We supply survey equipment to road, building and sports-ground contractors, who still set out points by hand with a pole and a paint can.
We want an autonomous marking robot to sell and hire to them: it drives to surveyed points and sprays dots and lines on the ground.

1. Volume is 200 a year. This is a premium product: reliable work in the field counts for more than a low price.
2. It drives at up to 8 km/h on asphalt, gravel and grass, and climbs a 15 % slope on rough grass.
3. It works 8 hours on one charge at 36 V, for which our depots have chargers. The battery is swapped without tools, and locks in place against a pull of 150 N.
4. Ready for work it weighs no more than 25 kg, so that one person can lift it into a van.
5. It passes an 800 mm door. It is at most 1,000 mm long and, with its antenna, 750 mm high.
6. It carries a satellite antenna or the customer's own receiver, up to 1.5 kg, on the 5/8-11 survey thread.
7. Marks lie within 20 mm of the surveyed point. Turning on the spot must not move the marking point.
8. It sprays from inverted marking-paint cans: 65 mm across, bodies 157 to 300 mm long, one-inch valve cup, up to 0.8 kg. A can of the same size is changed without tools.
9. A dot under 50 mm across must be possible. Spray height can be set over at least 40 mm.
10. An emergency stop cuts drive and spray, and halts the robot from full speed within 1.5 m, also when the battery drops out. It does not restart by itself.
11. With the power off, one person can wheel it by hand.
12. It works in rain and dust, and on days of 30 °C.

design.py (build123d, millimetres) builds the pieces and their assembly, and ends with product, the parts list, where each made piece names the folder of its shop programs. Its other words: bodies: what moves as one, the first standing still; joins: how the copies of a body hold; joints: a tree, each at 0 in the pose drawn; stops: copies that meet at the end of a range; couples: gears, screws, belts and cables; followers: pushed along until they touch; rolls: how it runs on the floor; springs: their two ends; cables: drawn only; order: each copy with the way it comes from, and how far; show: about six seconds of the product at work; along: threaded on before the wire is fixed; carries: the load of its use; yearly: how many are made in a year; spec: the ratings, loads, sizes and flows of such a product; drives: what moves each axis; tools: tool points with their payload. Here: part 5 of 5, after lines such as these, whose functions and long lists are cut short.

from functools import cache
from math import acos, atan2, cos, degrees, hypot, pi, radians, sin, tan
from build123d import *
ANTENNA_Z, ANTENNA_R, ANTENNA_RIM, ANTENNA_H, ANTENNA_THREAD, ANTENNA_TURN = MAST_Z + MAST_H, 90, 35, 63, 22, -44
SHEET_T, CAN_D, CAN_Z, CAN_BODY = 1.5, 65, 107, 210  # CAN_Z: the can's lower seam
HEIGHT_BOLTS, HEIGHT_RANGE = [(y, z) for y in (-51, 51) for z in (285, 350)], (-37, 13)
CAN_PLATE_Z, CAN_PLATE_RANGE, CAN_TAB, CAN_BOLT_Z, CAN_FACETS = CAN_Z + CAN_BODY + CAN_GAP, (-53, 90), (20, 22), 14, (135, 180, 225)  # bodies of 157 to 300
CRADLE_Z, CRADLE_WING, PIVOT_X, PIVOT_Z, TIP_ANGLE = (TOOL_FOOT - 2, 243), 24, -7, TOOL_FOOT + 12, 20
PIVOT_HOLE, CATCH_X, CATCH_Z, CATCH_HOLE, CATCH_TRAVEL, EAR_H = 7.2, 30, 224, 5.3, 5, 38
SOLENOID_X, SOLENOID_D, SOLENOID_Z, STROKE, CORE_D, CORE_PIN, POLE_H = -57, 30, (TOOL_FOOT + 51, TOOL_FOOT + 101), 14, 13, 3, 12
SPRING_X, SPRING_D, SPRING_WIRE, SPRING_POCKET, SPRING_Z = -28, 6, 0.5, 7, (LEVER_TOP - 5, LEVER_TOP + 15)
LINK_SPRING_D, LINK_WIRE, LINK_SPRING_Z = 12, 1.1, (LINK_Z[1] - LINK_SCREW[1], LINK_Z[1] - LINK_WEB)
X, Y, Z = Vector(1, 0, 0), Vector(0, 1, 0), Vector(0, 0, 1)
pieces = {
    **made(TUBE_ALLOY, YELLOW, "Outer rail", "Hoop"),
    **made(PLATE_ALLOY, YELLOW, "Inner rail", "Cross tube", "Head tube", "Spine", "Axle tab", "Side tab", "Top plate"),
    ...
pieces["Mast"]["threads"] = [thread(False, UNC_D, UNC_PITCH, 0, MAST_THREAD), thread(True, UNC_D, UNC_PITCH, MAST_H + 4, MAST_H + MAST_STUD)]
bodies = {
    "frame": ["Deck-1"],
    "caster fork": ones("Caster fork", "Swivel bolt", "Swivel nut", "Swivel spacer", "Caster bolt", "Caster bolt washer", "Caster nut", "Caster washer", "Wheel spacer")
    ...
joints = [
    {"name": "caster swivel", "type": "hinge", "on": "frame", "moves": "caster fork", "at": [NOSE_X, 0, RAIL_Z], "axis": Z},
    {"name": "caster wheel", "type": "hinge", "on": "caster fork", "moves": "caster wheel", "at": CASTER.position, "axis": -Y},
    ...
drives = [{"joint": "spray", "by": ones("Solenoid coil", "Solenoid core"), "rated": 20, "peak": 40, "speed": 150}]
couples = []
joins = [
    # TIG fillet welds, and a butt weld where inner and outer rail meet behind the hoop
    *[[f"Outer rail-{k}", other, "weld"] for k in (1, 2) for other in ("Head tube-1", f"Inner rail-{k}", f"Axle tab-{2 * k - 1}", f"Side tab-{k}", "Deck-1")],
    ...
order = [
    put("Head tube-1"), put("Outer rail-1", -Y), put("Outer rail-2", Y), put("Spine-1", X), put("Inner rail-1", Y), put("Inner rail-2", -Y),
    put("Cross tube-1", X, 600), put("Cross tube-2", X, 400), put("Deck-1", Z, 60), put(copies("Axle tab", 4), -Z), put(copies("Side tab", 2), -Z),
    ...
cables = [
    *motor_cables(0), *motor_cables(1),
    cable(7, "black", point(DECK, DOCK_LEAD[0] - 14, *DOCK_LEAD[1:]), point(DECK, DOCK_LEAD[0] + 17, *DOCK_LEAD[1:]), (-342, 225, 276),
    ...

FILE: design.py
product = {
    "name": "TinySurveyor marking robot",
    "yearly": 200,
    "pieces": pieces, "bodies": bodies, "joins": joins, "joints": joints, "drives": drives, "couples": couples, "order": order, "cables": cables,
    "stops": [*[{"joint": "tool height", "at": end, "between": ["Tool channel-1", "Height bolt-1"]} for end in HEIGHT_RANGE],
              *[{"joint": "can plate", "at": end, "between": ["Can plate bolt-2", "Tool channel-1"]} for end in CAN_PLATE_RANGE],
              {"joint": "link", "at": 0, "between": ["Spring link-1", "Solenoid core-1"]},
              {"joint": "cradle", "at": TIP_ANGLE, "between": ["Solenoid housing-1", "Tool channel-1"]},
              {"joint": "can", "at": 0, "between": ["Spray can-1", "Can seat-1"]}, {"joint": "battery", "at": 0, "between": ["Contact cap-1", "Battery dock-1"]}],
    "followers": [{"joint": "lever", "between": ["Trigger lever-1", "Core pin-1"], "toward": -1},
                  {"joint": "valve", "between": ["Nozzle-1", "Trigger lever-1"], "toward": -1}],
    "springs": [{"copy": "Return spring-1", "from": ["lever", [SPRING_X, 0, SPRING_Z[0]]], "to": ["cradle", [SPRING_X, 0, SPRING_Z[1]]]},
                {"copy": "Link spring-1", "from": ["core", [SOLENOID_X, 0, LINK_SPRING_Z[0]]], "to": ["link", [SOLENOID_X, 0, LINK_SPRING_Z[1]]]}],
    "rolls": {"along": -X, "wheels": [["left wheel", "Tyre-1"], ["right wheel", "Tyre-2"], ["caster wheel", "Caster tyre-1"]]},
    "tools": [{"on": "Can seat-1", "at": [0, 0, CAN_Z], "payload_kg": 0.8}, {"on": "Mast-1", "at": [0, 0, ANTENNA_Z], "payload_kg": 1.5}],  # a full can; the user's own receiver
    "carries": [{"on": ["Mast-1"], "newtons": 15}],
    "show": [{"move": {"roll": 400}, "seconds": 1.4}, {"move": {"spray": STROKE}, "seconds": 0.2}, {"move": {"roll": 1000}, "seconds": 1.6, "steady": True},
             {"move": {"spray": 0}, "seconds": 0.2},
             {"move": {"caster swivel": 60}, "seconds": 0.6}, {"move": {"caster swivel": 0, "plunger": CATCH_TRAVEL}, "seconds": 0.6},
             {"move": {"cradle": TIP_ANGLE}, "seconds": 0.7}, {"move": {"cradle": 0}, "seconds": 0.6},
             {"move": {"plunger": 0}, "seconds": 0.2}],
    "spec": {"size": [804, 688, None], "grams": 22100, "volts": 36, "watts": 78, "run_hours": 8, "mates": [["Mast-1", "5/8-11"]],
             "work": [{"drive": "spray", "by": "motor", "out": "valve", "travel": 6.5, "newtons": 30, "rated": 20}],
             "loads": [{"joint": "left wheel", "newton_metres": 15}, {"on": "Hoop-2", "newtons": 230, "way": Z}, {"on": "Handle cap-1", "newtons": 150, "way": -Y}]},
}
